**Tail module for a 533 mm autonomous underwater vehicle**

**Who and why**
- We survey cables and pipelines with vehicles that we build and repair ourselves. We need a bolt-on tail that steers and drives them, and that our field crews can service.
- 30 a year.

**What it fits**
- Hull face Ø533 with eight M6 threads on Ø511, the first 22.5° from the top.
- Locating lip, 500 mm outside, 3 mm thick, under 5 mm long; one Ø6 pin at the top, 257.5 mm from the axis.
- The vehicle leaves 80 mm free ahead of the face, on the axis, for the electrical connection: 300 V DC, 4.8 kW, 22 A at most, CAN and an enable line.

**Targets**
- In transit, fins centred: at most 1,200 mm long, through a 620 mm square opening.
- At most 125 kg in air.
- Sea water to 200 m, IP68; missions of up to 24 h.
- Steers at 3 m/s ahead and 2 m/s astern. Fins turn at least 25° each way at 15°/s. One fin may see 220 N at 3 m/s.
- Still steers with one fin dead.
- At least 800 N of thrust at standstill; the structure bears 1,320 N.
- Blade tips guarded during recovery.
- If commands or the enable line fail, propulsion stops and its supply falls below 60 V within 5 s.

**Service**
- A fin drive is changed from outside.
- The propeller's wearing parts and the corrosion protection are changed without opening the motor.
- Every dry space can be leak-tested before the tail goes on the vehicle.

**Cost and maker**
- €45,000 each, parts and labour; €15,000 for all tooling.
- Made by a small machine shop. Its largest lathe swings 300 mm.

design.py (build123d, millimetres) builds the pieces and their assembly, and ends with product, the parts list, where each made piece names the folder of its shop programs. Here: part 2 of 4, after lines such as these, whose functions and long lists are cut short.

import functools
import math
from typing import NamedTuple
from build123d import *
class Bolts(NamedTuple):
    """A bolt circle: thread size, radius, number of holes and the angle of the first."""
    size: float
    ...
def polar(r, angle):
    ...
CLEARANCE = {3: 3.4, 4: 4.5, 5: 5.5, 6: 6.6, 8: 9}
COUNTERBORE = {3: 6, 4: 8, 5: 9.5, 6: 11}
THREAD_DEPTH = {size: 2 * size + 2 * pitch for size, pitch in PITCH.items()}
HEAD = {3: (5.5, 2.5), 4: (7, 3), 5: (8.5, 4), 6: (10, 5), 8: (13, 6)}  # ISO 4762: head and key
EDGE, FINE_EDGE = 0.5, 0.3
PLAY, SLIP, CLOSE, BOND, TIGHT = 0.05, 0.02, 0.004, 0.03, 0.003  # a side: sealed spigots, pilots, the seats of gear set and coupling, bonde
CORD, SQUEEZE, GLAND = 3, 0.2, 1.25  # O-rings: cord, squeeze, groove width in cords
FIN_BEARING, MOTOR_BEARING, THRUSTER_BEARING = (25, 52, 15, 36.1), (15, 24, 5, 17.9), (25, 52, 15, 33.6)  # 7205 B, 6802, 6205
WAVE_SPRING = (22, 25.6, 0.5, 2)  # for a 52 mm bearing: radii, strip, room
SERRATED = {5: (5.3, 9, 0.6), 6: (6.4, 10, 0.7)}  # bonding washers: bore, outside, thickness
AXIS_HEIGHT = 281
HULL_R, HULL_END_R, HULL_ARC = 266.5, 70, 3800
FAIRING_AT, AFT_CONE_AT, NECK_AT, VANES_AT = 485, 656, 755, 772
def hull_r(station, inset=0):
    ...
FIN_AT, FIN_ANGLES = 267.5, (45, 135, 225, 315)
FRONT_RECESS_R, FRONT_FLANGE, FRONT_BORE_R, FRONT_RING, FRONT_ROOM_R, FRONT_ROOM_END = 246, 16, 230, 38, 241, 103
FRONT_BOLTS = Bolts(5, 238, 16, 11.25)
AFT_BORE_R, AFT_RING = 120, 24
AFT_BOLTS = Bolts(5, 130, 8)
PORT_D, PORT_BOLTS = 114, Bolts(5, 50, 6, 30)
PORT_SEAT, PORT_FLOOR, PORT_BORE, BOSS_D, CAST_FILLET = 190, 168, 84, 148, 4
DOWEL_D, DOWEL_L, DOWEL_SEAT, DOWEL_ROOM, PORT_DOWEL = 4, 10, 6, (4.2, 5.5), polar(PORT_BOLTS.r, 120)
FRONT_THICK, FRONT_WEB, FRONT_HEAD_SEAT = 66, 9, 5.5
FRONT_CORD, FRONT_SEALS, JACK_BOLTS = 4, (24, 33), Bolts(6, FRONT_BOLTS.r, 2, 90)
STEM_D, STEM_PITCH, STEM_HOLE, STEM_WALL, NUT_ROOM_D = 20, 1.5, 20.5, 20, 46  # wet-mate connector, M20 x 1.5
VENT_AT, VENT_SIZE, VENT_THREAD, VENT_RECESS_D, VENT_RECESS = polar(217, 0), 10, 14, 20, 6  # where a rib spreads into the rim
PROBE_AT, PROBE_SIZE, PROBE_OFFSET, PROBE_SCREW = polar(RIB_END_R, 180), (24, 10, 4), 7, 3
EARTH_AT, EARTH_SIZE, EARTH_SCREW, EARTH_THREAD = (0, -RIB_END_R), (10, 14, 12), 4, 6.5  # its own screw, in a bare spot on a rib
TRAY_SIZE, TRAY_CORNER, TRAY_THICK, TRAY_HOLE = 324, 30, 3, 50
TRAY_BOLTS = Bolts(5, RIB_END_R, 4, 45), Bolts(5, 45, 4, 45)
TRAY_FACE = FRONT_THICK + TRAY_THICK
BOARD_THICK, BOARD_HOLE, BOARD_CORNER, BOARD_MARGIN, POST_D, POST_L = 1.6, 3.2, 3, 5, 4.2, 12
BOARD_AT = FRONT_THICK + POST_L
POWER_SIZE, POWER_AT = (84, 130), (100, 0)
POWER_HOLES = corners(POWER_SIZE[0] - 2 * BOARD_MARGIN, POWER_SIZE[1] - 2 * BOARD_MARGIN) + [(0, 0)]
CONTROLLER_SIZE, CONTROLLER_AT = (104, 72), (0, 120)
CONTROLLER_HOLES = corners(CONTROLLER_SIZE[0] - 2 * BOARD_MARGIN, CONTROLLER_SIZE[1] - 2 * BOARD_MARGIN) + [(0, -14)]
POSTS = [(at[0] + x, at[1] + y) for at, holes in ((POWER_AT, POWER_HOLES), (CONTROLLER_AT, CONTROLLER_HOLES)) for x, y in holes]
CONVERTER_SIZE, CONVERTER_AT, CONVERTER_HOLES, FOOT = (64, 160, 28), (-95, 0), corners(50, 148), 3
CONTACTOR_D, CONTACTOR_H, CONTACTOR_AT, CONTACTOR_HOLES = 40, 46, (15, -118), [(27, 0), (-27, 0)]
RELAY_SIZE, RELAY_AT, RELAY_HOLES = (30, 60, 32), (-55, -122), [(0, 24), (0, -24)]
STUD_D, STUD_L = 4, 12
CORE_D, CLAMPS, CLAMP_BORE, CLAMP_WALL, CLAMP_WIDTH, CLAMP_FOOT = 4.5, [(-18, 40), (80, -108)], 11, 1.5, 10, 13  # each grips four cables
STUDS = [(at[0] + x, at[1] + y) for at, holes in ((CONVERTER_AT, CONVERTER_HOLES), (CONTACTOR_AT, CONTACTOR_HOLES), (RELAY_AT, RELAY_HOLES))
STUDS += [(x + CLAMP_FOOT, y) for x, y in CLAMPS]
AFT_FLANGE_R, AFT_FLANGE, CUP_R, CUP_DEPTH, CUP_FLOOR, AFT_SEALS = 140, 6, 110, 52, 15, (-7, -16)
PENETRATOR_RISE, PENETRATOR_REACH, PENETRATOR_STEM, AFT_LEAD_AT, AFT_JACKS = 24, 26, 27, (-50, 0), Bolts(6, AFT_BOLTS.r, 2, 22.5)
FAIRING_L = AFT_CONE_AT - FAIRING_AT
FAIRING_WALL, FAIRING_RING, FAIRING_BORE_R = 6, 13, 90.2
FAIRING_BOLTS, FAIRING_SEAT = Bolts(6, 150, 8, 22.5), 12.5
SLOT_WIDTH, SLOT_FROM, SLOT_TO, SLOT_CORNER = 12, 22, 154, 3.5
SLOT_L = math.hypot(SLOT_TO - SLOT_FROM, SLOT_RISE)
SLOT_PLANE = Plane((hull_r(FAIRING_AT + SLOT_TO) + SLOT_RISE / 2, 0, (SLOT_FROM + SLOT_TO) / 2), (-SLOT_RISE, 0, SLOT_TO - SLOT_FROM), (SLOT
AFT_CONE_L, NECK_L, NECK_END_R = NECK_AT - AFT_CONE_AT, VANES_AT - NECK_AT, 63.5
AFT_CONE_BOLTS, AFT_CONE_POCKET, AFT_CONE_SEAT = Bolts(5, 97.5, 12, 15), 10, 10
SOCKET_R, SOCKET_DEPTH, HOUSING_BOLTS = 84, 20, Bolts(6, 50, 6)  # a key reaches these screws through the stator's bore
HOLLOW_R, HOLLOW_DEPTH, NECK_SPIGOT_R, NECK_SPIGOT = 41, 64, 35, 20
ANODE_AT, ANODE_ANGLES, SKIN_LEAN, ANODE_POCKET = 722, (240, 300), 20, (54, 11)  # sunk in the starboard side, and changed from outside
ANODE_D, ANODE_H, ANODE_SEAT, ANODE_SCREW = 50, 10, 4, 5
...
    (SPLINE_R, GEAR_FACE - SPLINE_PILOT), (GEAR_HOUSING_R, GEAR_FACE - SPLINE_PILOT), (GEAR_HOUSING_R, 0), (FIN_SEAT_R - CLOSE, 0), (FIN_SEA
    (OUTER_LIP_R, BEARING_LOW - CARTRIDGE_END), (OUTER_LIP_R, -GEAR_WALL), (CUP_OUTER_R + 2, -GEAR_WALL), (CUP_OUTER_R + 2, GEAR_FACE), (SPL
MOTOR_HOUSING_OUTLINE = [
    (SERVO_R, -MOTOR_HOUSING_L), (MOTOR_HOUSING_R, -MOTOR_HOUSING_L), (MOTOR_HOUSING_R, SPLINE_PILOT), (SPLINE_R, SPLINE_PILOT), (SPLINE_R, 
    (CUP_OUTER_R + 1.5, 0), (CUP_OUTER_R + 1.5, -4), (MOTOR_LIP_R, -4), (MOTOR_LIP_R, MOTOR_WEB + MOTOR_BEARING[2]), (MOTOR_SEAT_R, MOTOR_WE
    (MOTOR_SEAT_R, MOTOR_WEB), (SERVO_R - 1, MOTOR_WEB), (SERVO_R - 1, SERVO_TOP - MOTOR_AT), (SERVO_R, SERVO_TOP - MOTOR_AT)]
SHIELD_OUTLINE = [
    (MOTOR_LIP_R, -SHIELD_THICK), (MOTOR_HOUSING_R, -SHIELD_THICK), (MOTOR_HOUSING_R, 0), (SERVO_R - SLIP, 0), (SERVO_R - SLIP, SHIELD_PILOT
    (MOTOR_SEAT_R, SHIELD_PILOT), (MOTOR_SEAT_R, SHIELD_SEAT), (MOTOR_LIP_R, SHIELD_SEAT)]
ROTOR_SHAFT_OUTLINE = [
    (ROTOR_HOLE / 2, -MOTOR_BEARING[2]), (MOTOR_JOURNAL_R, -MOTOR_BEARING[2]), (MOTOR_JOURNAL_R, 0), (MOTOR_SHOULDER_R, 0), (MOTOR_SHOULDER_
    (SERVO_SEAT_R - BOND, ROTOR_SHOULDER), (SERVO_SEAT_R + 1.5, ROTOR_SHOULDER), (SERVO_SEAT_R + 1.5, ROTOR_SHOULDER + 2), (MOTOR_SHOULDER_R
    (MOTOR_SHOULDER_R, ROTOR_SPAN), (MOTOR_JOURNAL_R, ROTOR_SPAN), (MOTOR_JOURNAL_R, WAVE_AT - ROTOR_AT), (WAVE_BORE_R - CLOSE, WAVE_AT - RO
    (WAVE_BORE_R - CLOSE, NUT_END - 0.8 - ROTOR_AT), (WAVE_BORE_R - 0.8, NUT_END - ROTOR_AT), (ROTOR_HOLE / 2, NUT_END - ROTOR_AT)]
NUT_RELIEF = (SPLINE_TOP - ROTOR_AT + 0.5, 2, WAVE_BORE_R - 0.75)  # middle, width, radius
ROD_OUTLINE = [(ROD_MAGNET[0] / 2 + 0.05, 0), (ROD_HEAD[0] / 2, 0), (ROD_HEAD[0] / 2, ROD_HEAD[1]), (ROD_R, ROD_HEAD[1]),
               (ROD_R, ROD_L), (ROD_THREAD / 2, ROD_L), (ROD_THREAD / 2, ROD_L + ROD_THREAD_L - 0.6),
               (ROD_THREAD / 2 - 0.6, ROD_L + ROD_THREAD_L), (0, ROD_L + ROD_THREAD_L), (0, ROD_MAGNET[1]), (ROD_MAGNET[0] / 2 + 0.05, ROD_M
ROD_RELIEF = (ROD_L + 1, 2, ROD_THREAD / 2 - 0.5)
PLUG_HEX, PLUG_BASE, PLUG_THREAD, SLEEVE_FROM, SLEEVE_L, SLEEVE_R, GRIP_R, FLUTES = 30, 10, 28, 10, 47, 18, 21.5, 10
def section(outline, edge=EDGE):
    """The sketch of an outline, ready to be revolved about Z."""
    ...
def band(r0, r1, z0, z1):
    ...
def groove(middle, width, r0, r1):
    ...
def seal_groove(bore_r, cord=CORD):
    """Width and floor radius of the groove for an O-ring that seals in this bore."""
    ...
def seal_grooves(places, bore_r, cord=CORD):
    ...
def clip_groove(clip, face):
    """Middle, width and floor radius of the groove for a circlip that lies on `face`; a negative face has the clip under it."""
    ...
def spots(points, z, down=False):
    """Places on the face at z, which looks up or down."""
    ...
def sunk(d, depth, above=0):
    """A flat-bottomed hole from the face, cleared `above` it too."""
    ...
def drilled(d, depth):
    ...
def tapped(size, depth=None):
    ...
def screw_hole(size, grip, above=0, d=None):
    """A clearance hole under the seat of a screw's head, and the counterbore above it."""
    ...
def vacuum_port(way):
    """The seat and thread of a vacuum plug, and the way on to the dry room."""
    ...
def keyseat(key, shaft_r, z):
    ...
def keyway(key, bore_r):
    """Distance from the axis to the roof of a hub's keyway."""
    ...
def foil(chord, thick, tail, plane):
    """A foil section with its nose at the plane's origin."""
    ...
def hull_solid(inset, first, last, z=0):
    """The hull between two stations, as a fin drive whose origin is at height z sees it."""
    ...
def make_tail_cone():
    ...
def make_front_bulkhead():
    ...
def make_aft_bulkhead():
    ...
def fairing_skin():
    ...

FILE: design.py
def fairing_room(stock=0, past=1):
    """The flooded bay inside the fairing."""
    front, aft = FAIRING_RING + 5, FAIRING_L - FAIRING_RING - 3
    r_front, r_aft = hull_r(FAIRING_AT + front, FAIRING_WALL), hull_r(FAIRING_AT + aft, FAIRING_WALL)
    return [(0, -past), (AFT_FLANGE_R - stock, -past), (AFT_FLANGE_R - stock, FAIRING_RING), (r_front - 4, FAIRING_RING), (r_front, front, CAST_FILLET),
            (r_aft, aft, HULL_ARC - FAIRING_WALL), (r_aft - 4, FAIRING_L - FAIRING_RING, CAST_FILLET), (FAIRING_BORE_R - stock, FAIRING_L - FAIRING_RING),
            (FAIRING_BORE_R - stock, FAIRING_L + past), (0, FAIRING_L + past)]


def flood_slots(width=SLOT_WIDTH + 0.2):
    """In line with the fairing's screws."""
    with BuildPart() as slots:
        with BuildSketch(*[Plane(Rot(0, 0, FAIRING_BOLTS.first + k * 360 / FAIRING_BOLTS.count) * SLOT_PLANE.location) for k in range(FAIRING_BOLTS.count)]):
            RectangleRounded(SLOT_L, width, SLOT_CORNER)
        extrude(amount=FAIRING_WALL + 2, both=True)
    return slots.part


def make_fairing():
    with BuildPart() as fairing:
        revolve(section(fairing_skin()), Axis.Z)
        revolve(section(fairing_room(), 0), Axis.Z, mode=Mode.SUBTRACT)
        with Locations(*spots(FAIRING_BOLTS.points, FAIRING_SEAT)):
            screw_hole(FAIRING_BOLTS.size, FAIRING_SEAT, 60, SLOT_WIDTH)
        with Locations(*spots(AFT_CONE_BOLTS.points, FAIRING_L)):
            sunk(AFT_CONE_BOLTS.size, FAIRING_RING + 0.5)
        add(flood_slots(), mode=Mode.SUBTRACT)
    return fairing.part


def make_aft_cone():
    with BuildPart() as cone:
        revolve(section(AFT_CONE_OUTLINE), Axis.Z)
        with Locations(*spots(AFT_CONE_BOLTS.points, AFT_CONE_SEAT)):
            screw_hole(AFT_CONE_BOLTS.size, AFT_CONE_SEAT, 45, AFT_CONE_POCKET)
        with Locations(*spots(HOUSING_BOLTS.points, SOCKET_DEPTH, down=True)):
            tapped(HOUSING_BOLTS.size)
        with Locations(*spots(NECK_SCREWS.points, AFT_CONE_L)):
            tapped(NECK_BOLTS.size)
        with Locations(*ANODE_SEATS):
            sunk(ANODE_POCKET[0], 0, 2 * ANODE_POCKET[1])
            tapped(ANODE_SCREW)
        with Locations(TEST_PORT_SEAT):
            vacuum_port(TEST_PORT_WAY)
    return cone.part


def make_board_tray():
    with BuildPart() as tray:
        with BuildSketch():
            RectangleRounded(TRAY_SIZE, TRAY_SIZE, TRAY_CORNER)
            Circle(TRAY_HOLE / 2, mode=Mode.SUBTRACT)
            for points, d in tray_holes():
                with Locations(*points):
                    Circle(d / 2, mode=Mode.SUBTRACT)
        extrude(amount=TRAY_THICK)
    return tray.part


def tray_holes():
    return [(TRAY_BOLTS[0].points + TRAY_BOLTS[1].points, CLEARANCE[TRAY_BOLTS[0].size]), (POSTS, POST_D), (STUDS, STUD_D)]


def bare_board(size, holes):
    with BuildPart() as board:
        with BuildSketch():
            RectangleRounded(*size, BOARD_CORNER)
            with Locations(*holes):
                Circle(BOARD_HOLE / 2, mode=Mode.SUBTRACT)
        extrude(amount=BOARD_THICK)
    return board.part


def make_power_board():
    return bare_board(POWER_SIZE, POWER_HOLES)


def make_controller_board():
    return bare_board(CONTROLLER_SIZE, CONTROLLER_HOLES)


# ======== Fin and its drive

def fin_chord(height):
    return FIN_TIP_CHORD + (FIN_TIP - height) * math.tan(math.radians(FIN_SWEEP))


def fin_root(x):
    """The height of the fin's root, x aft of its shaft."""
    return hull_r(FIN_AT + x, -ROOT_GAP)


def tip_oval(play=0):
    """The outline of the tip plate and of its pocket."""
    reach = TIP_SCREWS[0][0]
    lean = 90 - math.degrees(math.asin((TIP_R - TIP_END_R) / reach))
    big, small = Vector(*polar(TIP_R - play, lean)), Vector(*polar(TIP_END_R - play, lean)) + Vector(reach, 0)
    with BuildSketch() as sketch:
        with BuildLine():
            for way in (1, -1):
                ThreePointArc((way * small.X, -way * small.Y), (way * (reach + TIP_END_R - play), 0), way * small)
                Line(way * small, way * big)
                ThreePointArc(way * big, (0, way * (TIP_R - play)), (-way * big.X, way * big.Y))
                Line((-way * big.X, way * big.Y), (-way * small.X, way * small.Y))
        make_face()
    return sketch.sketch


def make_fin():
    """Its origin lies where its shaft's axis meets the hull's."""
    nose, tail = FIN_TAIL - fin_chord(FIN_BASE) - 5, FIN_TAIL + 5
    with BuildPart() as fin:
        loft([foil(fin_chord(z), FIN_THICK, FIN_TAIL_THICK, Plane((FIN_TAIL - fin_chord(z), 0, z))) for z in (FIN_BASE, FIN_TIP)], ruled=True)
        # The root follows the hull
        extrude(section([(nose, FIN_BASE - 5), (tail, FIN_BASE - 5), (tail, fin_root(tail)), (nose, fin_root(nose), HULL_ARC + ROOT_GAP)], 0), 30, both=True, mode=Mode.SUBTRACT)
        extrude(Pos(0, 0, TIP_FLOOR) * tip_oval(), FIN_TIP - TIP_FLOOR, dir=(0, 0, 1), mode=Mode.SUBTRACT)
        with Locations((0, 0, THRUST_RING_TOP)):
            sunk(2 * THRUST_RING_R, 20)
            sunk(STOCK_D, 0, TIP_FLOOR - THRUST_RING_TOP)
        with Locations(*spots(TIP_SCREWS, TIP_FLOOR)):
            tapped(TIP_SCREW, TIP_SCREW_THREAD)
    return fin.part


def tongue_pocket():
    with BuildSketch() as sketch:
        RectangleRounded(*TONGUE_POCKET, TONGUE_CORNER, align=(Align.CENTER, Align.MAX))
    return sketch.sketch


def make_tip_plate():
    with BuildPart() as plate:
        extrude(tip_oval(-TIP_TIGHT), TIP_THICK, dir=(0, 0, 1))
        chamfer(plate.edges().group_by(Axis.Z)[0], EDGE)
        for flank in TONGUE_FLANKS:
            extrude(flank * tongue_pocket(), TONGUE_H + TONGUE_DRAW, both=True, mode=Mode.SUBTRACT)
        with Locations(*spots(TIP_SCREWS, TIP_SEAT)):
            screw_hole(TIP_SCREW, TIP_SEAT, TIP_THICK)
        with Locations((0, 0, TIP_CENTRE_SEAT)):
            sunk(COUNTERBORE[TIP_CENTRE_SCREW], 0, TIP_THICK)
            sunk(TIP_JACK, TIP_CENTRE_SEAT - TONGUE_H)
    return plate.part


def make_fin_shaft():
    with BuildPart() as shaft:
        revolve(section(FIN_SHAFT_OUTLINE), Axis.Z)
        groove(*BEARING_RELIEF, FIN_JOURNAL_R + 1)
        # The wedge that drives the tip plate
        for flank in TONGUE_FLANKS:
            with BuildSketch(Plane(Pos(0, 0, TIP_FLOOR - GEAR_AT) * flank * Plane.YZ.location)):
                with Locations((0, -TONGUE_DRAW - RUN_OUT)):
                    RectangleRounded(STOCK_D, 2 * TONGUE_H, RUN_OUT, align=Align.MIN)
            extrude(amount=STOCK_D, both=True, mode=Mode.SUBTRACT)
        with Locations((0, 0, FIN_SHAFT_L)):
            tapped(TIP_CENTRE_SCREW, TIP_THREAD)
        with Locations(*spots(FLEX_BOLTS.points, 0, down=True)):
            tapped(FLEX_BOLTS.size, FLEX_THREAD)
        with Locations(*spots([(0, 0)], -FLEX_PILOT, down=True)):
            tapped(ROD_THREAD)
        with Locations(Plane((COLLAR_R, 0, STOP_PIN_AT - GEAR_AT), z_dir=(1, 0, 0))):
            drilled(STOP_PIN_HOLE, COLLAR_R - STOP_PIN_FROM + 1)
    return shaft.part


def make_cartridge():
    with BuildPart() as cartridge:
        revolve(section(CARTRIDGE_OUTLINE), Axis.Z)
        # The flange lies flush with the hull
        add(hull_solid(0, FIN_AT - PORT_D, FIN_AT + PORT_D, PORT_SEAT), mode=Mode.INTERSECT)
        seal_grooves(CARTRIDGE_SEALS, PORT_BORE / 2)
        for z in X_GLANDS:
            groove(z, X_GLAND, SEAL_R, X_RING_R)
        groove(*GREASE_WELL, SEAL_R, X_RING_R)
        with Locations(*spots(PORT_BOLTS.points, CARTRIDGE_HEAD_SEAT)):
            screw_hole(PORT_BOLTS.size, CARTRIDGE_HEAD_SEAT, CARTRIDGE_TOP)
        with Locations(*spots(GEAR_BOLTS.points, CARTRIDGE_END - PORT_SEAT, down=True)):
            tapped(GEAR_BOLTS.size)
        with Locations(*spots([PORT_DOWEL], 0, down=True)):
            drilled(*DOWEL_ROOM)
        with Locations(*spots(PORT_JACKS.points, PORT_JACK_THREAD)):
            sunk(PORT_JACKS.size, PORT_JACK_THREAD)
            sunk(CLEARANCE[PORT_JACKS.size], 0, CARTRIDGE_TOP)
    return cartridge.part


def make_thrust_ring():
    with BuildPart() as ring:
        revolve(section(THRUST_RING_OUTLINE), Axis.Z)
    return ring.part


def stop_pocket():
    """The sector in which the stop pin swings."""
    apex = Vector(-STOP_PIN_D / 2 / math.sin(math.radians(FIN_STOP)), 0)
    with BuildSketch() as sketch:
        Circle(STOP_POCKET_R)
        Polygon(apex, apex + Vector(*polar(60, -FIN_STOP)), apex + Vector(*polar(60, FIN_STOP)), align=None, mode=Mode.INTERSECT)
        fillet(sketch.vertices(), STOP_CORNER)
    return sketch.sketch


def make_gear_housing():
    with BuildPart() as housing:
        revolve(section(GEAR_HOUSING_OUTLINE), Axis.Z)
        extrude(Pos(0, 0, -STOP_POCKET_DEPTH) * stop_pocket(), 2 * STOP_POCKET_DEPTH, dir=(0, 0, 1), mode=Mode.SUBTRACT)
        with Locations(*spots(GEAR_BOLTS.points, -GEAR_HEAD_SEAT, down=True)):
            screw_hole(GEAR_BOLTS.size, GEAR_HEAD_SEAT, 40)
        with Locations(*spots(SPLINE_BOLTS.points, GEAR_FACE, down=True)):
            tapped(SPLINE_BOLTS.size)
    return housing.part


def make_motor_housing():
    with BuildPart() as housing:
        revolve(section(MOTOR_HOUSING_OUTLINE, FINE_EDGE), Axis.Z)
        with Locations(*spots(SPLINE_BOLTS.points, -MOTOR_HEAD_SEAT, down=True)):
            screw_hole(SPLINE_BOLTS.size, MOTOR_HEAD_SEAT, MOTOR_HOUSING_L)
        with Locations(*spots(SHIELD_BOLTS.points, -MOTOR_HOUSING_L, down=True)):
            tapped(SHIELD_BOLTS.size)
    return housing.part


def make_end_shield():
    with BuildPart() as shield:
        revolve(section(SHIELD_OUTLINE, FINE_EDGE), Axis.Z)
        with Locations(*SHIELD_BOLTS.points):
            screw_hole(SHIELD_BOLTS.size, SHIELD_THICK)
        with Locations(MOTOR_LEAD_AT):
            Hole(GROMMET_D / 2)
    return shield.part


def make_rotor_shaft():
    with BuildPart() as shaft:
        revolve(section(ROTOR_SHAFT_OUTLINE, FINE_EDGE), Axis.Z)
        groove(*NUT_RELIEF, WAVE_BORE_R + 1)
        keyseat(WAVE_KEY, WAVE_BORE_R, WAVE_KEY_AT - ROTOR_AT)
    return shaft.part


def make_encoder_rod():
    with BuildPart() as rod:
        revolve(section(ROD_OUTLINE, 0), Axis.Z)
        groove(*ROD_RELIEF, ROD_R)
        # A spanner on its head tightens it through the hollow rotor
        with GridLocations(0, ROD_FLATS + ROD_HEAD[0], 1, 2):
            Box(ROD_HEAD[0], ROD_HEAD[0], 3 * ROD_HEAD[1], mode=Mode.SUBTRACT)
    return rod.part


def make_driver_board():
    """Its underside faces the motor, so its Y runs against the drive's."""
    with BuildPart() as board:
        with BuildSketch():
            Circle(DRIVER_R)
            with Locations(*SHIELD_BOLTS.points):
                Circle(BOARD_HOLE / 2, mode=Mode.SUBTRACT)
            with Locations((MOTOR_LEAD_AT[0], -MOTOR_LEAD_AT[1])):
                Circle(MOTOR_LEAD_HOLE / 2, mode=Mode.SUBTRACT)
        extrude(amount=BOARD_THICK)
    return board.part


# ======== Thruster

def make_thruster_housing():
    with BuildPart() as housing:
        revolve(section(HOUSING_OUTLINE), Axis.Z)
        seal_grooves([HOUSING_L + z for z in HOUSING_SEALS], SOCKET_R)
        with Locations(*spots(CAP_BOLTS.points, 0, down=True)):
            tapped(CAP_BOLTS.size)
        with Locations(*spots(HOUSING_BOLTS.points, HOUSING_L)):
            screw_hole(HOUSING_BOLTS.size, HOUSING_FLANGE)
    return housing.part


def drive_points():
    return [(DRIVE_AT[0] + x, DRIVE_AT[1] + y) for x, y in DRIVE_HOLES]


def make_end_cap():
    with BuildPart() as cap:
        revolve(section(END_CAP_OUTLINE), Axis.Z)
        seal_grooves(CAP_SEALS, MOUTH_R)
        with Locations(*spots(CAP_BOLTS.points, -CAP_THICK, down=True)):
            screw_hole(CAP_BOLTS.size, CAP_THICK)
        with Locations(*CAP_JACKS.points):
            sunk(CAP_JACKS.size, CAP_THICK)
        with Locations(*spots([PLATE_PIN_AT], CAP_SPIGOT)):
            drilled(DOWEL_D, DOWEL_SEAT + 1)
        with Locations(CAP_EARTH_AT):
            tapped(EARTH_SCREW, EARTH_THREAD)
        with Locations(*drive_points()):
            tapped(3)
        with Locations(CAP_LEAD_AT):
            sunk(STEM_HOLE, CAP_THICK)
    return cap.part

def make_bearing_plate():
    with BuildPart() as plate:
        revolve(section(PLATE_OUTLINE), Axis.Z)
        groove(*clip_groove(BORE_CLIP, BORE_CLIP_AT)[:2], LIP_R, BORE_CLIP[1] / 2)
        with Locations(PLATE_PIN_AT):
            Hole(CLEARANCE[DOWEL_D] / 2)
        with Locations(*PLATE_WAYS.points):
            Hole(PLATE_WAYS.size / 2)
        with Locations(PLATE_DRAIN_AT):
            Hole(PLATE_DRAIN / 2)
        with Locations(PLATE_PROBE_AT):
            Hole(PROBE_SCREW / 2)
    return plate.part


def make_thruster_shaft():
    with BuildPart() as shaft:
        revolve(section(SHAFT_OUTLINE), Axis.Z)
        groove(*clip_groove(HUB_CLIP, -HUB_CLIP_AT), HUB_BORE_R + 1)
        keyseat(HUB_KEY, HUB_BORE_R, HUB_KEY_AT)
        keyseat(COUPLING_KEY, COUPLING_BORE_R, COUPLING_KEY_AT)
        with Locations((0, 0, SHAFT_L)):
            tapped(END_SCREW)
    return shaft.part


def make_rotor_hub():
    with BuildPart() as hub:
        revolve(section(ROTOR_HUB_OUTLINE), Axis.Z)
        Box(keyway(HUB_KEY, HUB_BORE_R), HUB_KEY[0], 3 * STACK_L, align=(Align.MIN, Align.CENTER, Align.CENTER), mode=Mode.SUBTRACT)
        with Locations(*HUB_HOLES.points):
            Hole(HUB_HOLES.size / 2)
    return hub.part


def make_coupling_spacer():
    with BuildPart() as spacer:
        revolve(section(SPACER_OUTLINE, FINE_EDGE), Axis.Z)
    return spacer.part


def make_end_washer():
    with BuildPart() as washer:
        revolve(section(WASHER_OUTLINE, FINE_EDGE), Axis.Z)
    return washer.part


def make_neck_ring():
    with BuildPart() as neck:
        revolve(section(NECK_OUTLINE), Axis.Z)
        seal_grooves(NECK_SEALS, NECK_SPIGOT_R)
        seal_grooves(NOSE_SEALS, NOSE_R)
        with Locations(*spots(NECK_BOLTS.points, NECK_SEAT)):
            screw_hole(NECK_BOLTS.size, NECK_SEAT, NECK_L - NECK_SEAT)
        with Locations(*spots(CAN_BOLTS.points, NECK_L)):
            sunk(CAN_BOLTS.size, NECK_L)
    return neck.part


def make_containment_can():
    with BuildPart() as can:
        revolve(section(CAN_OUTLINE), Axis.Z)
        with Locations(*spots(CAN_BOLTS.points + SLEEVE_BOLTS.points, CAN_FLANGE)):
            screw_hole(CAN_BOLTS.size, CAN_FLANGE)
        with Locations(*spots([DISC_PIN_AT], CAN_L)):
            sunk(*DISC_PIN_ROOM)
        with Locations((0, 0, SPINDLE_END)):
            tapped(END_SCREW)
            with Locations(RETAINER_PIN_AT):
                drilled(DOWEL_D, DOWEL_SEAT + 1)
    return can.part


def make_journal_sleeve():
    with BuildPart() as sleeve:
        revolve(section(JOURNAL_SLEEVE_OUTLINE), Axis.Z)
        with Locations(*spots(SLEEVE_BOLTS.points, SLEEVE_SEAT)):
            screw_hole(SLEEVE_BOLTS.size, SLEEVE_SEAT, SLEEVE_FLANGE - SLEEVE_SEAT)
        # Blind pockets cover the heads of the can's screws
        with Locations(*spots(CAN_BOLTS.points, 0, down=True)):
            sunk(COUNTERBORE[CAN_BOLTS.size], SLEEVE_FLANGE - SLEEVE_SEAT)
    return sleeve.part


def make_thrust_collar():
    with BuildPart() as collar:
        revolve(section(THRUST_COLLAR_OUTLINE), Axis.Z)
        with Locations(*spots([DISC_PIN_AT], 0, down=True)):
            sunk(*DISC_PIN_ROOM)
    return collar.part


def make_retainer():
    with BuildPart() as washer:
        revolve(section(RETAINER_OUTLINE, FINE_EDGE), Axis.Z)
        with Locations(RETAINER_PIN_AT):
            Hole(DOWEL_ROOM[0] / 2)
    return washer.part


def vane():
    """One vane, swept aft and skewed against the propeller's swirl; both ends lie buried in the hub and the rim."""
    start, slope = HUB_R - 2, math.tan(math.radians(VANE_SWEEP))
    root = Plane((start, -2, VANE_NOSE - VANES_AT - 2 * slope), (0, *polar(1, 90 - VANE_SKEW)), (1, 0, 0))
    with BuildPart() as blade:
        extrude(foil(VANE_CHORD, VANE_THICK / VANE_CHORD, VANE_TAIL / VANE_CHORD, root), (RIM_R - 1.5 - start) * math.hypot(1, slope), dir=Vector(1, 0, slope).normalized())
    return blade.part


def star(hub_section, arm, count, first=0):
    """A hub with its vanes or blades, their flanks blended into it."""
    with BuildPart() as part:
        revolve(Rot(0, 0, first + 180 / count) * hub_section, Axis.Z)
        with PolarLocations(0, count, first):
            add(arm)
        new_curves = part.edges(Select.LAST).filter_by(GeomType.BSPLINE)
        fillet([edge for edge in new_curves if edge.length > 5 and all(math.hypot(end.X, end.Y) < NECK_END_R for end in edge.vertices())], ROOT_FILLET)
    return part.part


def vaned_hub():
    return star(section(VANE_HUB_OUTLINE), vane(), VANE_COUNT)


def make_vane_ring():
    with BuildPart() as ring:
        add(vaned_hub())
        revolve(section(RIM_OUTLINE, 0), Axis.Z)
        with Locations(*spots(CAN_BOLTS.points, CAN_AT - VANES_AT)):
            screw_hole(CAN_BOLTS.size, CAN_AT - VANES_AT)
        with Locations(*spots(SLEEVE_BOLTS.points, CAN_AT - VANES_AT)):
            tapped(SLEEVE_BOLTS.size)
        with Locations(*spots(DUCT_BOLTS.points, DUCT_SEAT - VANES_AT, down=True)):
            screw_hole(DUCT_BOLTS.size, THROAT_AT - DUCT_SEAT, DUCT_SEAT - RIM_AT)
        with Locations(*spots(CAN_BOLTS.points[:1], 0, down=True)):
            sunk(BONDING_SEAT_D, SERRATED[CAN_BOLTS.size][2])
    return ring.part


def duct_inserts():
    """The screws of the vane ring that go into one half of the duct."""
    return Bolts(*DUCT_BOLTS[:3], DUCT_BOLTS.first + FIRST_VANE - SEAM_ANGLE).points[:DUCT_BOLTS.count // 2]


def duct_pins(side):
    """Each half carries the dowels on its +X side, and takes the other half's on its -X side."""
    return [Plane((side * r, 0, z), z_dir=(0, -1, 0)).location for r, z in DUCT_PINS]


def make_duct_half():
    seam_r, seam_end_r = DUCT_R - SEAM_DEPTH, DUCT_END_R - SEAM_DEPTH
    with BuildPart() as duct:
        revolve(section(DUCT_OUTLINE, 0), Axis.Z, revolution_arc=180)
        # The seam shows as a fine rebate along both edges
        rebate = section([(seam_r, 0), (DUCT_R + 1, 0), (DUCT_R + 1, DUCT_L), (seam_end_r, DUCT_L), (seam_r, DUCT_NOSE, -DUCT_ARC)], 0)
        for angle in (0, 180):
            extrude(Rot(0, 0, angle) * rebate, SEAM_WIDTH / 2, both=True, mode=Mode.SUBTRACT)
        with Locations(*spots(duct_inserts(), DUCT_STEP, down=True)):
            sunk(DUCT_BOLTS.size + 1, INSERT_L + 2)
        with Locations(*duct_pins(1)):
            drilled(DOWEL_D, DOWEL_SEAT)
        with Locations(*duct_pins(-1)):
            drilled(*DOWEL_ROOM)
    return duct.part


def blade_camber(x, y):
    """The helicoid that the blades lie on."""
    return BLADE_AT + PROPELLER_PITCH * math.atan2(y, x) / math.tau


def blade_section(x, half, thick):
    across = [half * k / 5 for k in range(-5, 6)]
    swell = [(BLADE_EDGE + (thick - BLADE_EDGE) * (1 - (y / half) ** 2)) / 2 for y in across]
    with BuildSketch(Plane.YZ.offset(x)) as sketch:
        with BuildLine():
            back = Spline(*[(y, blade_camber(x, y) - t) for y, t in zip(across, swell)])
            face = Spline(*[(y, blade_camber(x, y) + t) for y, t in zip(across, swell)])
            Line(back @ 0, face @ 0)
            Line(back @ 1, face @ 1)
        make_face()
    return sketch.sketch


@functools.cache
def blade():
    """One blade, from inside the hub's wall to the tip circle."""
    with BuildPart() as one:
        loft([blade_section(*row) for row in BLADE_ROWS])
        revolve(section(band(HUB_R - 2, PROPELLER_R, 0, HUB_END), 0), Axis.Z, mode=Mode.INTERSECT)
    return one.part


def boss_relief():
    return HUB_END + RELIEF / 2, RELIEF, BOSS_THREAD / 2 - 1.2


def make_propeller():
    with BuildPart() as propeller:
        add(star(section(PROPELLER_OUTLINE), blade(), BLADES, 180 / BLADES))
        groove(*boss_relief(), BOSS_THREAD / 2)
        with Locations(*spots(RING_BOLTS.points, RING_HEAD_SEAT)):
            screw_hole(RING_BOLTS.size, RING_HEAD_SEAT - RING_SEAT, HUB_END - RING_HEAD_SEAT, RING_POCKET)
    return propeller.part


def make_journal_bush():
    with BuildPart() as bush:
        revolve(section(JOURNAL_BUSH_OUTLINE), Axis.Z)
        with Locations(*JOURNAL_GROOVES.points):
            Hole(JOURNAL_GROOVES.size / 2)
    return bush.part


def flanged_bush(r, flange):
    with BuildPart() as bush:
        revolve(section(flanged_bush_outline(r, flange)), Axis.Z)
        with Locations(*THRUST_GROOVES.points):
            Hole(THRUST_GROOVES.size / 2)
        with Locations((0, 0, -flange)), PolarLocations(r, THRUST_GROOVES.count):
            Box(2 * (r - THRUST_GROOVES.r), THRUST_GROOVES.size, flange, mode=Mode.SUBTRACT)
    return bush.part


def make_thrust_bush():
    return flanged_bush(*AHEAD_FLANGE)


def make_astern_bush():
    return flanged_bush(*ASTERN_FLANGE)


def make_hub_anode():
    with BuildPart() as anode:
        revolve(section(HUB_ANODE_OUTLINE), Axis.Z)
    return anode.part


def cap_relief():
    return HUB_CAP_THREAD_L + RELIEF / 2 + 0.5, RELIEF + 1, BOSS_THREAD / 2 + 0.3


def make_hub_cap():
    with BuildPart() as cap:
        revolve(section(HUB_CAP_OUTLINE), Axis.Z)
        groove(*cap_relief()[:2], RETAINER_R, cap_relief()[2])
        with Locations(Plane((SET_TOP + 1, 0, SET_AT), z_dir=(1, 0, 0))):
            sunk(SET_SCREW, SET_L + 3)
            sunk(SET_MOUTH, 0, 10)
    return cap.part


# ======== Bought parts

UP, DOWN = (Align.CENTER, Align.CENTER, Align.MIN), (Align.CENTER, Align.CENTER, Align.MAX)


def hexagon(across, z=0):
    with BuildSketch(Plane.XY.offset(z)) as sketch:
        RegularPolygon(across / 2, 6, major_radius=False)
    return sketch.sketch


@functools.cache
def make_screw(size, length):
    head, key = HEAD[size]
    with BuildPart() as screw:
        Cylinder(head / 2, size, align=UP)
        Cylinder(size / 2, length, align=DOWN)
        extrude(hexagon(key, size), -0.55 * size, mode=Mode.SUBTRACT)
    return screw.part


def make_set_screw():
    with BuildPart() as screw:
        Cylinder(SET_SCREW / 2, SET_L, align=DOWN)
        chamfer(screw.edges().sort_by(Axis.Z)[0], 0.6)
        extrude(hexagon(SET_SCREW / 2), -3, mode=Mode.SUBTRACT)
    return screw.part


@functools.cache
def make_nut(size, across, height):
    with BuildPart() as nut:
        extrude(hexagon(across), height)
        Hole(size / 2)
    return nut.part


def make_bearing_nut():
    outside, face, thick = BEARING_NUT
    with BuildPart() as nut:
        revolve(section([(FIN_JOURNAL_R, 0), (face / 2, 0), (outside / 2, 1.7), (outside / 2, thick), (FIN_JOURNAL_R, thick)], 0), Axis.Z)
        with PolarLocations(outside / 2, 4):
            Box(2 * BEARING_NUT_SLOT[1], BEARING_NUT_SLOT[0], thick, align=UP, mode=Mode.SUBTRACT)
    return nut.part


@functools.cache
def make_ring(r0, r1, z0, z1):
    """A bearing's ring, a magnet, a pin or any other plain round part."""
    with BuildPart() as ring:
        revolve(section(band(r0, r1, z0, z1), 0), Axis.Z)
    return ring.part


def make_encoder_magnet():
    with BuildPart() as magnet:
        revolve(section(band(0, ROD_MAGNET[0] / 2, 0, ROD_MAGNET[1]), FINE_EDGE), Axis.Z)
    return magnet.part


def make_inner_ring(bearing):
    return make_ring(bearing[0] / 2, bearing[3] / 2, 0, bearing[2])


def make_outer_ring(bearing):
    return make_ring(bearing[3] / 2 + 0.25, bearing[1] / 2, 0, bearing[2])


@functools.cache
def make_o_ring(bore, cord):
    with BuildPart() as ring:
        Torus((bore + cord) / 2, cord / 2)
    return ring.part


def seal_size(bore_r, cord=CORD):
    """The O-ring for a spigot in this bore, as it is bought: at both ends of its tolerance it is stretched by 1 to 5 %."""
    return {FRONT_BORE_R: 445, AFT_BORE_R: 230, SOCKET_R: 160, MOUTH_R: 154, PORT_BORE / 2: 77, NOSE_R: 71, NECK_SPIGOT_R: 63}[bore_r], cord


def make_spigot_seal(bore_r, cord=CORD):
    """That O-ring, stretched into its groove."""
    return make_o_ring(2 * seal_groove(bore_r, cord)[1], cord)


def make_x_ring():
    with BuildPart() as ring:
        with BuildSketch(Plane.XZ):
            with Locations(((SEAL_R + X_RING_R) / 2, 0)):
                RectangleRounded(X_CORD, X_CORD, 0.5)
                with PolarLocations(1.75, 4):
                    Circle(0.8, mode=Mode.SUBTRACT)
        revolve(axis=Axis.Z)
    return ring.part


def make_backup_ring():
    with BuildPart() as ring:
        revolve(section(band(SEAL_R + 0.05, X_RING_R, 0, BACKUP_THICK), 0), Axis.Z, revolution_arc=356)
    return ring.part


def make_bonding_washer(size):
    bore, outside, thick = SERRATED[size]
    return make_ring(bore / 2, outside / 2, 0, thick)


def make_bore_clip():
    with BuildPart() as ring:
        with BuildSketch():
            Circle(BORE_CLIP[1] / 2)
            with Locations((-0.6, 0)):
                Circle(BORE_CLIP[1] / 2 - 4, mode=Mode.SUBTRACT)
            Rectangle(BORE_CLIP[0], 11, align=(Align.MAX, Align.CENTER), mode=Mode.SUBTRACT)
        extrude(amount=BORE_CLIP[2])
    return ring.part


def make_circlip(clip):
    with BuildPart() as ring:
        with BuildSketch():
            with Locations((0.5, 0)):
                Circle(clip[1] / 2 + 2.7)
            Circle(clip[1] / 2, mode=Mode.SUBTRACT)
            Rectangle(clip[0], 3, align=(Align.MAX, Align.CENTER), mode=Mode.SUBTRACT)
        extrude(amount=clip[2])
    return ring.part


@functools.cache
def make_key(key):
    with BuildPart() as bar:
        with BuildSketch():
            SlotOverall(key[2], key[0])
        extrude(amount=key[1])
    return bar.part


def make_wave_spring(inner_r, outer_r, strip, room):
    """Drawn 0.2 higher than its room, into what it presses on."""
    reach, rise = outer_r + 0.4, room + 0.2 - strip
    wave = [(reach * k / 6, rise * (1 - math.cos(math.tau * k / 6 * 1.1)) / 2) for k in range(-6, 7)]
    with BuildPart() as spring:
        with BuildSketch(Plane.XZ):
            with BuildLine():
                low, high = Spline(*wave), Spline(*[(x, z + strip) for x, z in wave])
                Line(low @ 0, high @ 0)
                Line(low @ 1, high @ 1)
            make_face()
        extrude(amount=reach, both=True)
        revolve(section(band(inner_r, outer_r, -1, 4), 0), Axis.Z, mode=Mode.INTERSECT)
    return spring.part


def make_stator(r, bore_r, stack, turns, slots, notch=None):
    """A wound stack with its end turns; it stands on the stack's face."""
    inset = (r - bore_r) / 7
    with BuildPart() as stator:
        revolve(section(band(bore_r, r - BOND, 0, stack), 0), Axis.Z)
        revolve(section(band(bore_r + inset, r - inset, -turns, stack + turns), turns / 4), Axis.Z)
        with PolarLocations(bore_r, slots):
            Box(inset, inset, stack, align=UP, mode=Mode.SUBTRACT)
        if notch:
            with Locations((-r, 0)):
                Box(2 * notch[1], notch[0], stack, align=UP, mode=Mode.SUBTRACT)
    return stator.part


def make_circular_spline():
    with BuildPart() as spline:
        revolve(section(band(CUP_OUTER_R + 0.3, SPLINE_R - 0.01, 0, SPLINE_THICK)), Axis.Z)
        with Locations(*SPLINE_BOLTS.points):
            Hole(CLEARANCE[SPLINE_BOLTS.size] / 2)
    return spline.part


def make_flexspline():
    length, wall = GEAR_AT - MOTOR_AT - 0.5, 0.5
    with BuildPart() as cup:
        revolve(section([(FLEX_PILOT_R, -FLEX_BOSS), (16, -FLEX_BOSS), (16, -1 - wall), (CUP_OUTER_R - wall, -1 - wall), (CUP_OUTER_R - wall, -length), (CUP_OUTER_R, -length),
                         (CUP_OUTER_R, -1), (16, -1), (16, 0), (FLEX_PILOT_R, 0)], FINE_EDGE), Axis.Z)
        with Locations(*FLEX_BOLTS.points):
            Hole(CLEARANCE[FLEX_BOLTS.size] / 2)
    return cup.part


def make_wave_generator():
    top = SPLINE_TOP - WAVE_AT
    with BuildPart() as cam:
        revolve(section([(WAVE_BORE_R, 0), (11, 0), (11, 3), (CUP_OUTER_R - 0.7, 3), (CUP_OUTER_R - 0.7, top), (WAVE_BORE_R, top)]), Axis.Z)
        Box(keyway(WAVE_KEY, WAVE_BORE_R), WAVE_KEY[0], 3 * top, align=(Align.MIN, Align.CENTER, Align.CENTER), mode=Mode.SUBTRACT)
    return cam.part


def make_standoff():
    with BuildPart() as post:
        extrude(hexagon(5.5), STANDOFF_L)
        Cylinder(SHIELD_BOLTS.size / 2, 2 * SHIELD_THICK, align=DOWN)
        with Locations((0, 0, STANDOFF_L)):
            sunk(SHIELD_BOLTS.size, STANDOFF_L - 0.8)
    return post.part


def make_grommet(hole, bore, wall, lip):
    with BuildPart() as bush:
        revolve(section(band(bore / 2, hole / 2 + lip, -lip, wall + lip), 0), Axis.Z)
        groove(wall / 2, wall, hole / 2, hole / 2 + lip)
    return bush.part


def make_inner_coupling():
    with BuildPart() as rotor:
        revolve(section([(COUPLING_BORE_R, 0), (COUPLING_R, 0), (COUPLING_R, COUPLING_L), (WASHER_R + 6, COUPLING_L), (WASHER_R + 6, COUPLING_HUB), (COUPLING_BORE_R, COUPLING_HUB)]), Axis.Z)
        Box(keyway(COUPLING_KEY, COUPLING_BORE_R), COUPLING_KEY[0], 2 * COUPLING_L, align=(Align.MIN, Align.CENTER, Align.CENTER), mode=Mode.SUBTRACT)
    return rotor.part


def make_outer_coupling():
    with BuildPart() as ring:
        revolve(section(band(CAN_R + RING_GAP, PROPELLER_BORE_R - BOND, 0, COUPLING_L)), Axis.Z)
        with Locations(*spots(RING_BOLTS.points, COUPLING_L)):
            sunk(RING_BOLTS.size, THREAD_DEPTH[RING_BOLTS.size])
    return ring.part


def face_seal(bore):
    """The groove for a 2 mm O-ring in the face z = 0 of a fitting that stands above it."""
    groove(0, 3, bore / 2, bore / 2 + 2.7)


def make_connector():
    with BuildPart() as plug:
        extrude(hexagon(PLUG_HEX), PLUG_BASE)
        Cylinder(PLUG_THREAD / 2, 26, align=UP)
        Cylinder(12, 44, align=UP)
        Cylinder(STEM_D / 2, STEM_WALL + 14, align=DOWN)
        face_seal(STEM_D + 2)
        for r, count in ((9, 11), (4.5, 5)):
            with Locations((0, 0, 44)), PolarLocations(r, count):
                sunk(2.5, 14)
    return plug.part


def make_locking_sleeve():
    with BuildPart() as sleeve:
        revolve(section([(PLUG_THREAD / 2, 0), (SLEEVE_R + 0.5, 0), (GRIP_R, 6), (GRIP_R, 30), (SLEEVE_R, 33), (SLEEVE_R, SLEEVE_L), (PLUG_THREAD / 2, SLEEVE_L)], 1), Axis.Z)
        with PolarLocations(GRIP_R + 1.2, FLUTES):
            Cylinder(4.2, 34, align=UP, mode=Mode.SUBTRACT)
    return sleeve.part


def make_penetrator():
    """A stem with a moulded elbow; the lead leaves along +Y."""
    with BuildPart() as elbow:
        extrude(hexagon(PLUG_HEX), 8)
        Cylinder(PLUG_THREAD / 2, PENETRATOR_RISE + 14, align=UP)
        with Locations(Plane((0, 0, PENETRATOR_RISE), z_dir=(0, 1, 0))):
            Cylinder(10, PENETRATOR_REACH, align=UP)
        Cylinder(STEM_D / 2, PENETRATOR_STEM, align=DOWN)
        face_seal(STEM_D + 2)
    return elbow.part


def make_vacuum_plug():
    with BuildPart() as plug:
        Cylinder(9.5, VENT_RECESS - 0.5, align=UP)
        Cylinder(VENT_SIZE / 2, 10, align=DOWN)
        extrude(hexagon(5, VENT_RECESS), -4.5, mode=Mode.SUBTRACT)
        face_seal(VENT_SIZE + 2)
    return plug.part


def make_anode():
    with BuildPart() as anode:
        Cone(ANODE_D / 2, ANODE_D / 2 - 3, ANODE_H, align=UP)
        with Locations((0, 0, ANODE_SEAT)):
            screw_hole(ANODE_SCREW, ANODE_SEAT, ANODE_H)
    return anode.part


def make_module(size, holes, screw, ears):
    """A potted unit on a base plate, which stands out by `ears` at both ends."""
    with BuildPart() as unit:
        Box(size[0], size[1], FOOT, align=UP)
        Box(size[0], size[1] - 2 * ears, size[2], align=UP)
        with Locations(*holes):
            Hole(CLEARANCE[screw] / 2)
    return unit.part


def make_contactor():
    with BuildPart() as contactor:
        with BuildSketch():
            SlotCenterToCenter(2 * CONTACTOR_HOLES[0][0], 14)
            with Locations(*CONTACTOR_HOLES):
                Circle(CLEARANCE[STUD_D] / 2, mode=Mode.SUBTRACT)
        extrude(amount=FOOT)
        Cylinder(CONTACTOR_D / 2, CONTACTOR_H - 6, align=UP)
        with GridLocations(18, 0, 2, 1):
            Cylinder(4.5, CONTACTOR_H, align=UP)
    return contactor.part


def make_cable_clamp():
    r = CLAMP_BORE / 2 + CLAMP_WALL
    with BuildPart() as clamp:
        with BuildSketch(Plane.XZ):
            Rectangle(CLAMP_FOOT + 5, FOOT, align=Align.MIN)
            with Locations((0, r)):
                Circle(r)
                Circle(CLAMP_BORE / 2, mode=Mode.SUBTRACT)
        extrude(amount=CLAMP_WIDTH / 2, both=True)
        with Locations((CLAMP_FOOT, 0)):
            Hole(CLEARANCE[STUD_D] / 2)
    return clamp.part


def make_earth_terminal():
    with BuildPart() as terminal:
        with Locations((0, -CLAMP_FOOT)):
            Box(*EARTH_SIZE, align=UP)
            Box(EARTH_SIZE[0], CLAMP_FOOT + 5, FOOT, align=(Align.CENTER, Align.MIN, Align.MIN))
        Hole(CLEARANCE[EARTH_SCREW] / 2)
    return terminal.part


def make_leak_probe():
    with BuildPart() as probe:
        with Locations((-PROBE_OFFSET, 0)):
            Box(*PROBE_SIZE, align=UP)
        Hole(CLEARANCE[PROBE_SCREW] / 2)
    return probe.part


# ======== Places

FLIP = Rot(180, 0, 0)


def hull_at(station, angle=0):
    return Plane((station, 0, AXIS_HEIGHT), (0, 0, 1), (1, 0, 0)).location * Rot(0, 0, angle)


def on_hull(points, station, forward=False, angle=0):
    """Places on a face across the hull, which looks aft or forward."""
    return [hull_at(station, angle) * spot for spot in spots(points, 0, forward)]


PORTS = [Plane((FIN_AT, 0, AXIS_HEIGHT), (1, 0, 0), (0, -polar(1, angle)[1], polar(1, angle)[0])).location for angle in FIN_ANGLES]


def on_fins(*heights, points=((0, 0),), inward=False):
    """Places in each of the four fin drives."""
    return [port * spot for port in PORTS for z in heights for spot in spots(points, z, inward)]


def key_place(key, shaft_r, z):
    return Plane((shaft_r - key[3], 0, z), (0, 0, 1), (1, 0, 0)).location


def bonded(seats, size):
    """The first screw of a flange stands on a serrated washer."""
    return [seats[0] * Pos(0, 0, SERRATED[size][2]), *seats[1:]]


def many(places, piece):
    return [place * piece for place in places]


def rings(station, places):
    return [hull_at(station + z) for z in places]


if __name__ == "__main__":
    end_cap_face, cup_floor = HOUSING_AT - CAP_THICK, FAIRING_AT - CUP_DEPTH
    penetrators = on_hull([AFT_LEAD_AT], cup_floor) + [place * Rot(0, 0, 180) for place in on_hull([CAP_LEAD_AT], end_cap_face, True)]
    vents = on_hull([VENT_AT], VENT_RECESS, True) + [hull_at(AFT_CONE_AT) * TEST_PORT_SEAT]
    probes = on_hull([PROBE_AT], FRONT_THICK) + [hull_at(PLATE_AT + PLATE_THICK) * PLATE_PROBE * Pos(PROBE_OFFSET, 0)]
    fin_bearings, motor_bearings = on_fins(BEARING_LOW, BEARING_TOP - FIN_BEARING[2]), on_fins(ROTOR_AT + ROTOR_SPAN, ROTOR_AT - MOTOR_BEARING[2])

    thruster_bearings = rings(SHAFT_AT, (0, AFT_SHOULDER))
    duct_halves = [hull_at(DUCT_AT, SEAM_ANGLE + turn) for turn in (0, 180)]
    glands = [PORT_SEAT + z - X_GLAND / 2 for z in X_GLANDS]
    anodes, can = [hull_at(AFT_CONE_AT) * seat for seat in ANODE_SEATS], hull_at(CAN_AT, FIRST_VANE)
    terminals = on_hull([EARTH_AT], FRONT_THICK) + on_hull([CAP_EARTH_AT], HOUSING_AT)
    m5_seats = {
        **{f"port {k + 1}": [port * spot for spot in spots(PORT_BOLTS.points, PORT_SEAT + CARTRIDGE_HEAD_SEAT)] for k, port in enumerate(PORTS)},
        "front": on_hull(FRONT_BOLTS.points, FRONT_HEAD_SEAT + 0.5, True), "aft": on_hull(AFT_BOLTS.points, FAIRING_AT + AFT_FLANGE),
        "aft cone": on_hull(AFT_CONE_BOLTS.points, AFT_CONE_AT + AFT_CONE_SEAT), "cap": on_hull(CAP_BOLTS.points, end_cap_face, True),
        "neck": on_hull(NECK_BOLTS.points, NECK_AT + NECK_SEAT, angle=FIRST_VANE), "vanes": on_hull(CAN_BOLTS.points, VANES_AT, angle=FIRST_VANE)}
    m6_seats = {"fairing": on_hull(FAIRING_BOLTS.points, FAIRING_AT + FAIRING_SEAT), "housing": on_hull(HOUSING_BOLTS.points, HOUSING_AT + HOUSING_L - HOUSING_FLANGE, True)}
    assembly = Compound(children=[
        hull_at(0, FIN_ANGLES[0]) * make_tail_cone(),  # Tail cone-1
        hull_at(0) * make_front_bulkhead(),  # Front bulkhead-1
        *many(rings(0, FRONT_SEALS), make_spigot_seal(FRONT_BORE_R, FRONT_CORD)),  # Front seal
        *many(bonded(m5_seats["front"], 5), make_screw(5, 20)),  # Front bulkhead screw
        *many([seats[0] for seats in m5_seats.values()], make_bonding_washer(5)),  # Bonding washer M5
        *many([seats[0] for seats in m6_seats.values()], make_bonding_washer(6)),  # Bonding washer M6
        hull_at(0) * FLIP * make_connector(),  # Connector-1
        hull_at(-SLEEVE_FROM) * FLIP * make_locking_sleeve(),  # Locking sleeve-1
        hull_at(-0.75) * make_o_ring(STEM_D + 2, 2),  # Connector seal-1
        hull_at(STEM_WALL) * make_nut(STEM_D, 30, 10),  # Connector nut-1
        *many(vents, make_vacuum_plug()),  # Vacuum plug
        *many([place * Pos(0, 0, 0.75) for place in vents], make_o_ring(VENT_SIZE + 2, 2)),  # Plug seal
        *many(probes, make_leak_probe()),  # Leak probe
        *many([place * Pos(0, 0, PROBE_SIZE[2]) for place in probes], make_screw(PROBE_SCREW, 10)),  # Probe screw
        hull_at(FRONT_THICK) * make_board_tray(),  # Board tray-1
        *many(on_hull(TRAY_BOLTS[0].points + TRAY_BOLTS[1].points, TRAY_FACE), make_screw(5, 12)),  # Tray screw, thread lock
        *many(on_hull(POSTS, FRONT_THICK), make_ring(1.5, POST_D / 2, 0, POST_L)),  # Board post
        *many(on_hull(STUDS, FRONT_THICK), make_ring(0, STUD_D / 2, 0, STUD_L)),  # Tray stud
        *many(on_hull([POWER_AT], BOARD_AT), make_power_board()),  # Power board
        *many(on_hull([CONTROLLER_AT], BOARD_AT), make_controller_board()),  # Controller board
        *many(on_hull(POSTS, BOARD_AT + BOARD_THICK), make_screw(3, 6)),  # Board screw
        *many(on_hull([CONVERTER_AT], TRAY_FACE), make_module(CONVERTER_SIZE, CONVERTER_HOLES, STUD_D, 13)),  # Converter
        *many(on_hull([CONTACTOR_AT], TRAY_FACE), make_contactor()),  # Contactor
        *many(on_hull([RELAY_AT], TRAY_FACE), make_module(RELAY_SIZE, RELAY_HOLES, STUD_D, 12)),  # Pre-charge relay
        *many(on_hull(CLAMPS, TRAY_FACE), make_cable_clamp()),  # Cable clamp
        *many(terminals, make_earth_terminal()),  # Earth terminal
        *many([place * Pos(0, 0, FOOT) for place in terminals], make_screw(EARTH_SCREW, 8)),  # Earth screw
        *many(on_hull(STUDS, TRAY_FACE + FOOT), make_nut(STUD_D, 7, 5)),  # Stud nut

        hull_at(FAIRING_AT) * make_aft_bulkhead(),  # Aft bulkhead-1
        *many(rings(FAIRING_AT, AFT_SEALS), make_spigot_seal(AFT_BORE_R)),  # Aft seal
        *many(bonded(m5_seats["aft"], 5), make_screw(5, 16)),  # Aft bulkhead screw
        *many(penetrators, make_penetrator()),  # Penetrator
        *many([place * Pos(0, 0, 0.75) for place in penetrators], make_o_ring(STEM_D + 2, 2)),  # Penetrator seal
        *many(on_hull([AFT_LEAD_AT], cup_floor - CUP_FLOOR, True) + on_hull([CAP_LEAD_AT], HOUSING_AT), make_nut(STEM_D, 30, 10)),  # Penetrator nut
        hull_at(FAIRING_AT) * make_fairing(),  # Fairing-1
        *many(bonded(m6_seats["fairing"], 6), make_screw(6, 25)),  # Fairing screw

        *many(on_fins(0), make_fin()),  # Fin
        *many(on_fins(TIP_FLOOR), make_tip_plate()),  # Tip plate
        *many(on_fins(TIP_FLOOR + TIP_SEAT, points=TIP_SCREWS), make_screw(5, 30)),  # Tip screw
        *many(on_fins(TIP_FLOOR + TIP_CENTRE_SEAT), make_screw(TIP_CENTRE_SCREW, 16)),  # Shaft screw, thread lock
        *many(on_fins(THRUST_RING_AT), make_thrust_ring()),  # Thrust ring
        *many(on_fins(PORT_SEAT), make_cartridge()),  # Cartridge
        *many(on_fins(*[PORT_SEAT + z for z in CARTRIDGE_SEALS]), make_spigot_seal(PORT_BORE / 2)),  # Cartridge seal
        *many([seat for k in range(len(PORTS)) for seat in bonded(m5_seats[f"port {k + 1}"], 5)], make_screw(5, 16)),  # Cartridge screw
        *many(on_fins(PORT_SEAT - DOWEL_SEAT, points=[PORT_DOWEL]), make_ring(0, DOWEL_D / 2, 0, DOWEL_L)),  # Port dowel
        *many(on_fins(*[z + BACKUP_THICK + X_CORD / 2 for z in glands]), make_x_ring()),  # Shaft seal
        *many(on_fins(*glands), make_backup_ring()),  # Backup ring
        *many(on_fins(GEAR_AT), make_fin_shaft()),  # Fin shaft
        *many(fin_bearings, make_inner_ring(FIN_BEARING)),  # Fin bearing inner
        *many(fin_bearings, make_outer_ring(FIN_BEARING)),  # Fin bearing outer
        *many(on_fins(BEARING_TOP - 0.1), make_wave_spring(*WAVE_SPRING)),  # Fin spring
        *many(on_fins(BEARING_TOP), make_bearing_nut()),  # Bearing nut, thread lock
        *many([place * Rot(0, 90, 0) for place in on_fins(STOP_PIN_AT, points=[(STOP_PIN_FROM, 0)])], make_ring(0, STOP_PIN_D / 2, 0, STOP_PIN_L)),  # Stop pin
        *many(on_fins(CARTRIDGE_END), make_gear_housing()),  # Gear housing
        *many(on_fins(CARTRIDGE_END - GEAR_HEAD_SEAT, points=GEAR_BOLTS.points, inward=True), make_screw(5, 20)),  # Gear housing screw
        *many(on_fins(GEAR_AT), make_flexspline()),  # Flexspline
        *many(on_fins(GEAR_AT - FLEX_BOSS, points=FLEX_BOLTS.points, inward=True), make_screw(5, 10)),  # Flexspline screw, thread lock
        *many(on_fins(MOTOR_AT), make_circular_spline()),  # Circular spline
        *many(on_fins(WAVE_AT), make_wave_generator()),  # Wave generator
        *many([port * key_place(WAVE_KEY, WAVE_BORE_R, WAVE_KEY_AT) for port in PORTS], make_key(WAVE_KEY)),  # Wave key
        *many(on_fins(SPLINE_TOP), make_nut(2 * WAVE_BORE_R, 18, 6)),  # Wave nut, thread lock
        *many(on_fins(MOTOR_AT), make_motor_housing()),  # Motor housing
        *many(on_fins(MOTOR_AT - MOTOR_HEAD_SEAT, points=SPLINE_BOLTS.points, inward=True), make_screw(3, 25)),  # Motor screw
        *many(on_fins(SERVO_TOP - SERVO_STACK), make_stator(SERVO_R, SERVO_BORE_R, SERVO_STACK, SERVO_TURNS, 12)),  # Fin stator
        *many(on_fins(SERVO_TOP - SERVO_STACK - 1), make_ring(SERVO_SEAT_R, SERVO_ROTOR_R, 0, SERVO_STACK + 2)),  # Fin rotor
        *many(on_fins(ROTOR_AT), make_rotor_shaft()),  # Rotor shaft
        *many(motor_bearings, make_inner_ring(MOTOR_BEARING)),  # Motor bearing inner
        *many(motor_bearings, make_outer_ring(MOTOR_BEARING)),  # Motor bearing outer
        *many(on_fins(SHIELD_AT), make_end_shield()),  # End shield
        *many(on_fins(SHIELD_AT - SHIELD_THICK, points=[MOTOR_LEAD_AT]), make_grommet(GROMMET_D, GROMMET_BORE, SHIELD_THICK + SHIELD_PILOT, 0.8)),  # Grommet
        *many(on_fins(MAGNET_AT), make_encoder_rod()),  # Encoder rod
        *many(on_fins(MAGNET_AT), make_encoder_magnet()),  # Encoder magnet
        *many(on_fins(SHIELD_AT - SHIELD_THICK, points=SHIELD_BOLTS.points, inward=True), make_standoff()),  # Driver standoff
        *many(on_fins(DRIVER_AT, inward=True), make_driver_board()),  # Driver board
        *many(on_fins(DRIVER_AT - BOARD_THICK, points=SHIELD_BOLTS.points, inward=True), make_screw(3, 6)),  # Driver screw

        hull_at(AFT_CONE_AT) * make_aft_cone(),  # Aft cone-1
        *many(bonded(m5_seats["aft cone"], 5), make_screw(5, 20)),  # Aft cone screw
        *many(anodes, make_anode()),  # Anode
        *many([seat * Pos(0, 0, ANODE_SEAT) for seat in anodes], make_screw(ANODE_SCREW, 12)),  # Anode screw
        hull_at(HOUSING_AT) * make_thruster_housing(),  # Thruster housing-1
        *many(rings(HOUSING_AT + HOUSING_L, HOUSING_SEALS), make_spigot_seal(SOCKET_R)),  # Housing seal
        *many(bonded(m6_seats["housing"], 6), make_screw(6, 20)),  # Housing screw
        hull_at(STACK_AT) * make_stator(STATOR_R, STATOR_BORE_R, STACK_L, END_TURNS, 24, STATOR_DRAIN),  # Thruster stator-1
        hull_at(STACK_AT) * make_ring(ROTOR_BORE_R, ROTOR_R, 0, STACK_L),  # Thruster rotor-1
        hull_at(STACK_AT) * make_rotor_hub(),  # Rotor hub-1
        hull_at(SHAFT_AT) * make_thruster_shaft(),  # Thruster shaft-1
        hull_at(SHAFT_AT) * key_place(HUB_KEY, HUB_BORE_R, HUB_KEY_AT) * make_key(HUB_KEY),  # Hub key-1
        hull_at(SHAFT_AT + HUB_CLIP_AT - HUB_CLIP[2]) * make_circlip(HUB_CLIP),  # Hub circlip-1
        *many(thruster_bearings, make_inner_ring(THRUSTER_BEARING)),  # Thruster bearing inner
        *many(thruster_bearings, make_outer_ring(THRUSTER_BEARING)),  # Thruster bearing outer
        hull_at(PLATE_AT + PLATE_SEAT - 0.1) * make_wave_spring(*WAVE_SPRING),  # Wave spring-1
        hull_at(PLATE_AT + BORE_CLIP_AT) * make_bore_clip(),  # Bearing circlip-1
        hull_at(PLATE_AT) * make_bearing_plate(),  # Bearing plate-1
        *many(on_hull([PLATE_WAYS.points[2]], PLATE_AT), make_grommet(PLATE_WAYS.size, WAY_BORE, PLATE_THICK, 1.5)),  # Lead grommet
        *many(on_hull([PLATE_PIN_AT], PLATE_AT - DOWEL_SEAT), make_ring(0, DOWEL_D / 2, 0, PLATE_PIN_L)),  # Plate pin
        hull_at(HOUSING_AT) * make_end_cap(),  # End cap-1
        *many(rings(HOUSING_AT, CAP_SEALS), make_spigot_seal(MOUTH_R)),  # End cap seal
        *many(bonded(m5_seats["cap"], 5), make_screw(5, 20)),  # End cap screw
        *many(on_hull([DRIVE_AT], HOUSING_AT), make_module(DRIVE_SIZE, DRIVE_HOLES, 3, 8)),  # Thruster drive
        *many(on_hull(drive_points(), HOUSING_AT + FOOT), make_screw(3, 8)),  # Drive screw
        hull_at(NECK_AT, FIRST_VANE) * make_neck_ring(),  # Neck ring-1
        *many(rings(NECK_AT, NECK_SEALS), make_spigot_seal(NECK_SPIGOT_R)),  # Neck seal
        *many(rings(NECK_AT, NOSE_SEALS), make_spigot_seal(NOSE_R)),  # Can seal
        *many(bonded(m5_seats["neck"], 5), make_screw(5, 20)),  # Neck screw
        hull_at(SPACER_AT) * make_coupling_spacer(),  # Coupling spacer-1
        hull_at(COUPLING_AT) * make_inner_coupling(),  # Inner coupling-1
        hull_at(SHAFT_AT) * key_place(COUPLING_KEY, COUPLING_BORE_R, COUPLING_KEY_AT) * make_key(COUPLING_KEY),  # Coupling key-1
        hull_at(COUPLING_AT + COUPLING_HUB) * make_end_washer(),  # End washer-1
        *many(rings(0, (COUPLING_AT + COUPLING_HUB + WASHER_THICK, RETAINER_AT + RETAINER_THICK)), make_screw(END_SCREW, 20)),  # End screw, thread lock
        hull_at(VANES_AT, FIRST_VANE) * make_vane_ring(),  # Vane ring-1
        can * make_containment_can(),  # Containment can-1
        hull_at(SLEEVE_AT, FIRST_VANE) * make_journal_sleeve(),  # Journal sleeve-1
        *many(on_hull(CAN_BOLTS.points, SLEEVE_AT, angle=FIRST_VANE), make_screw(5, 70)),  # Can screw, thread lock
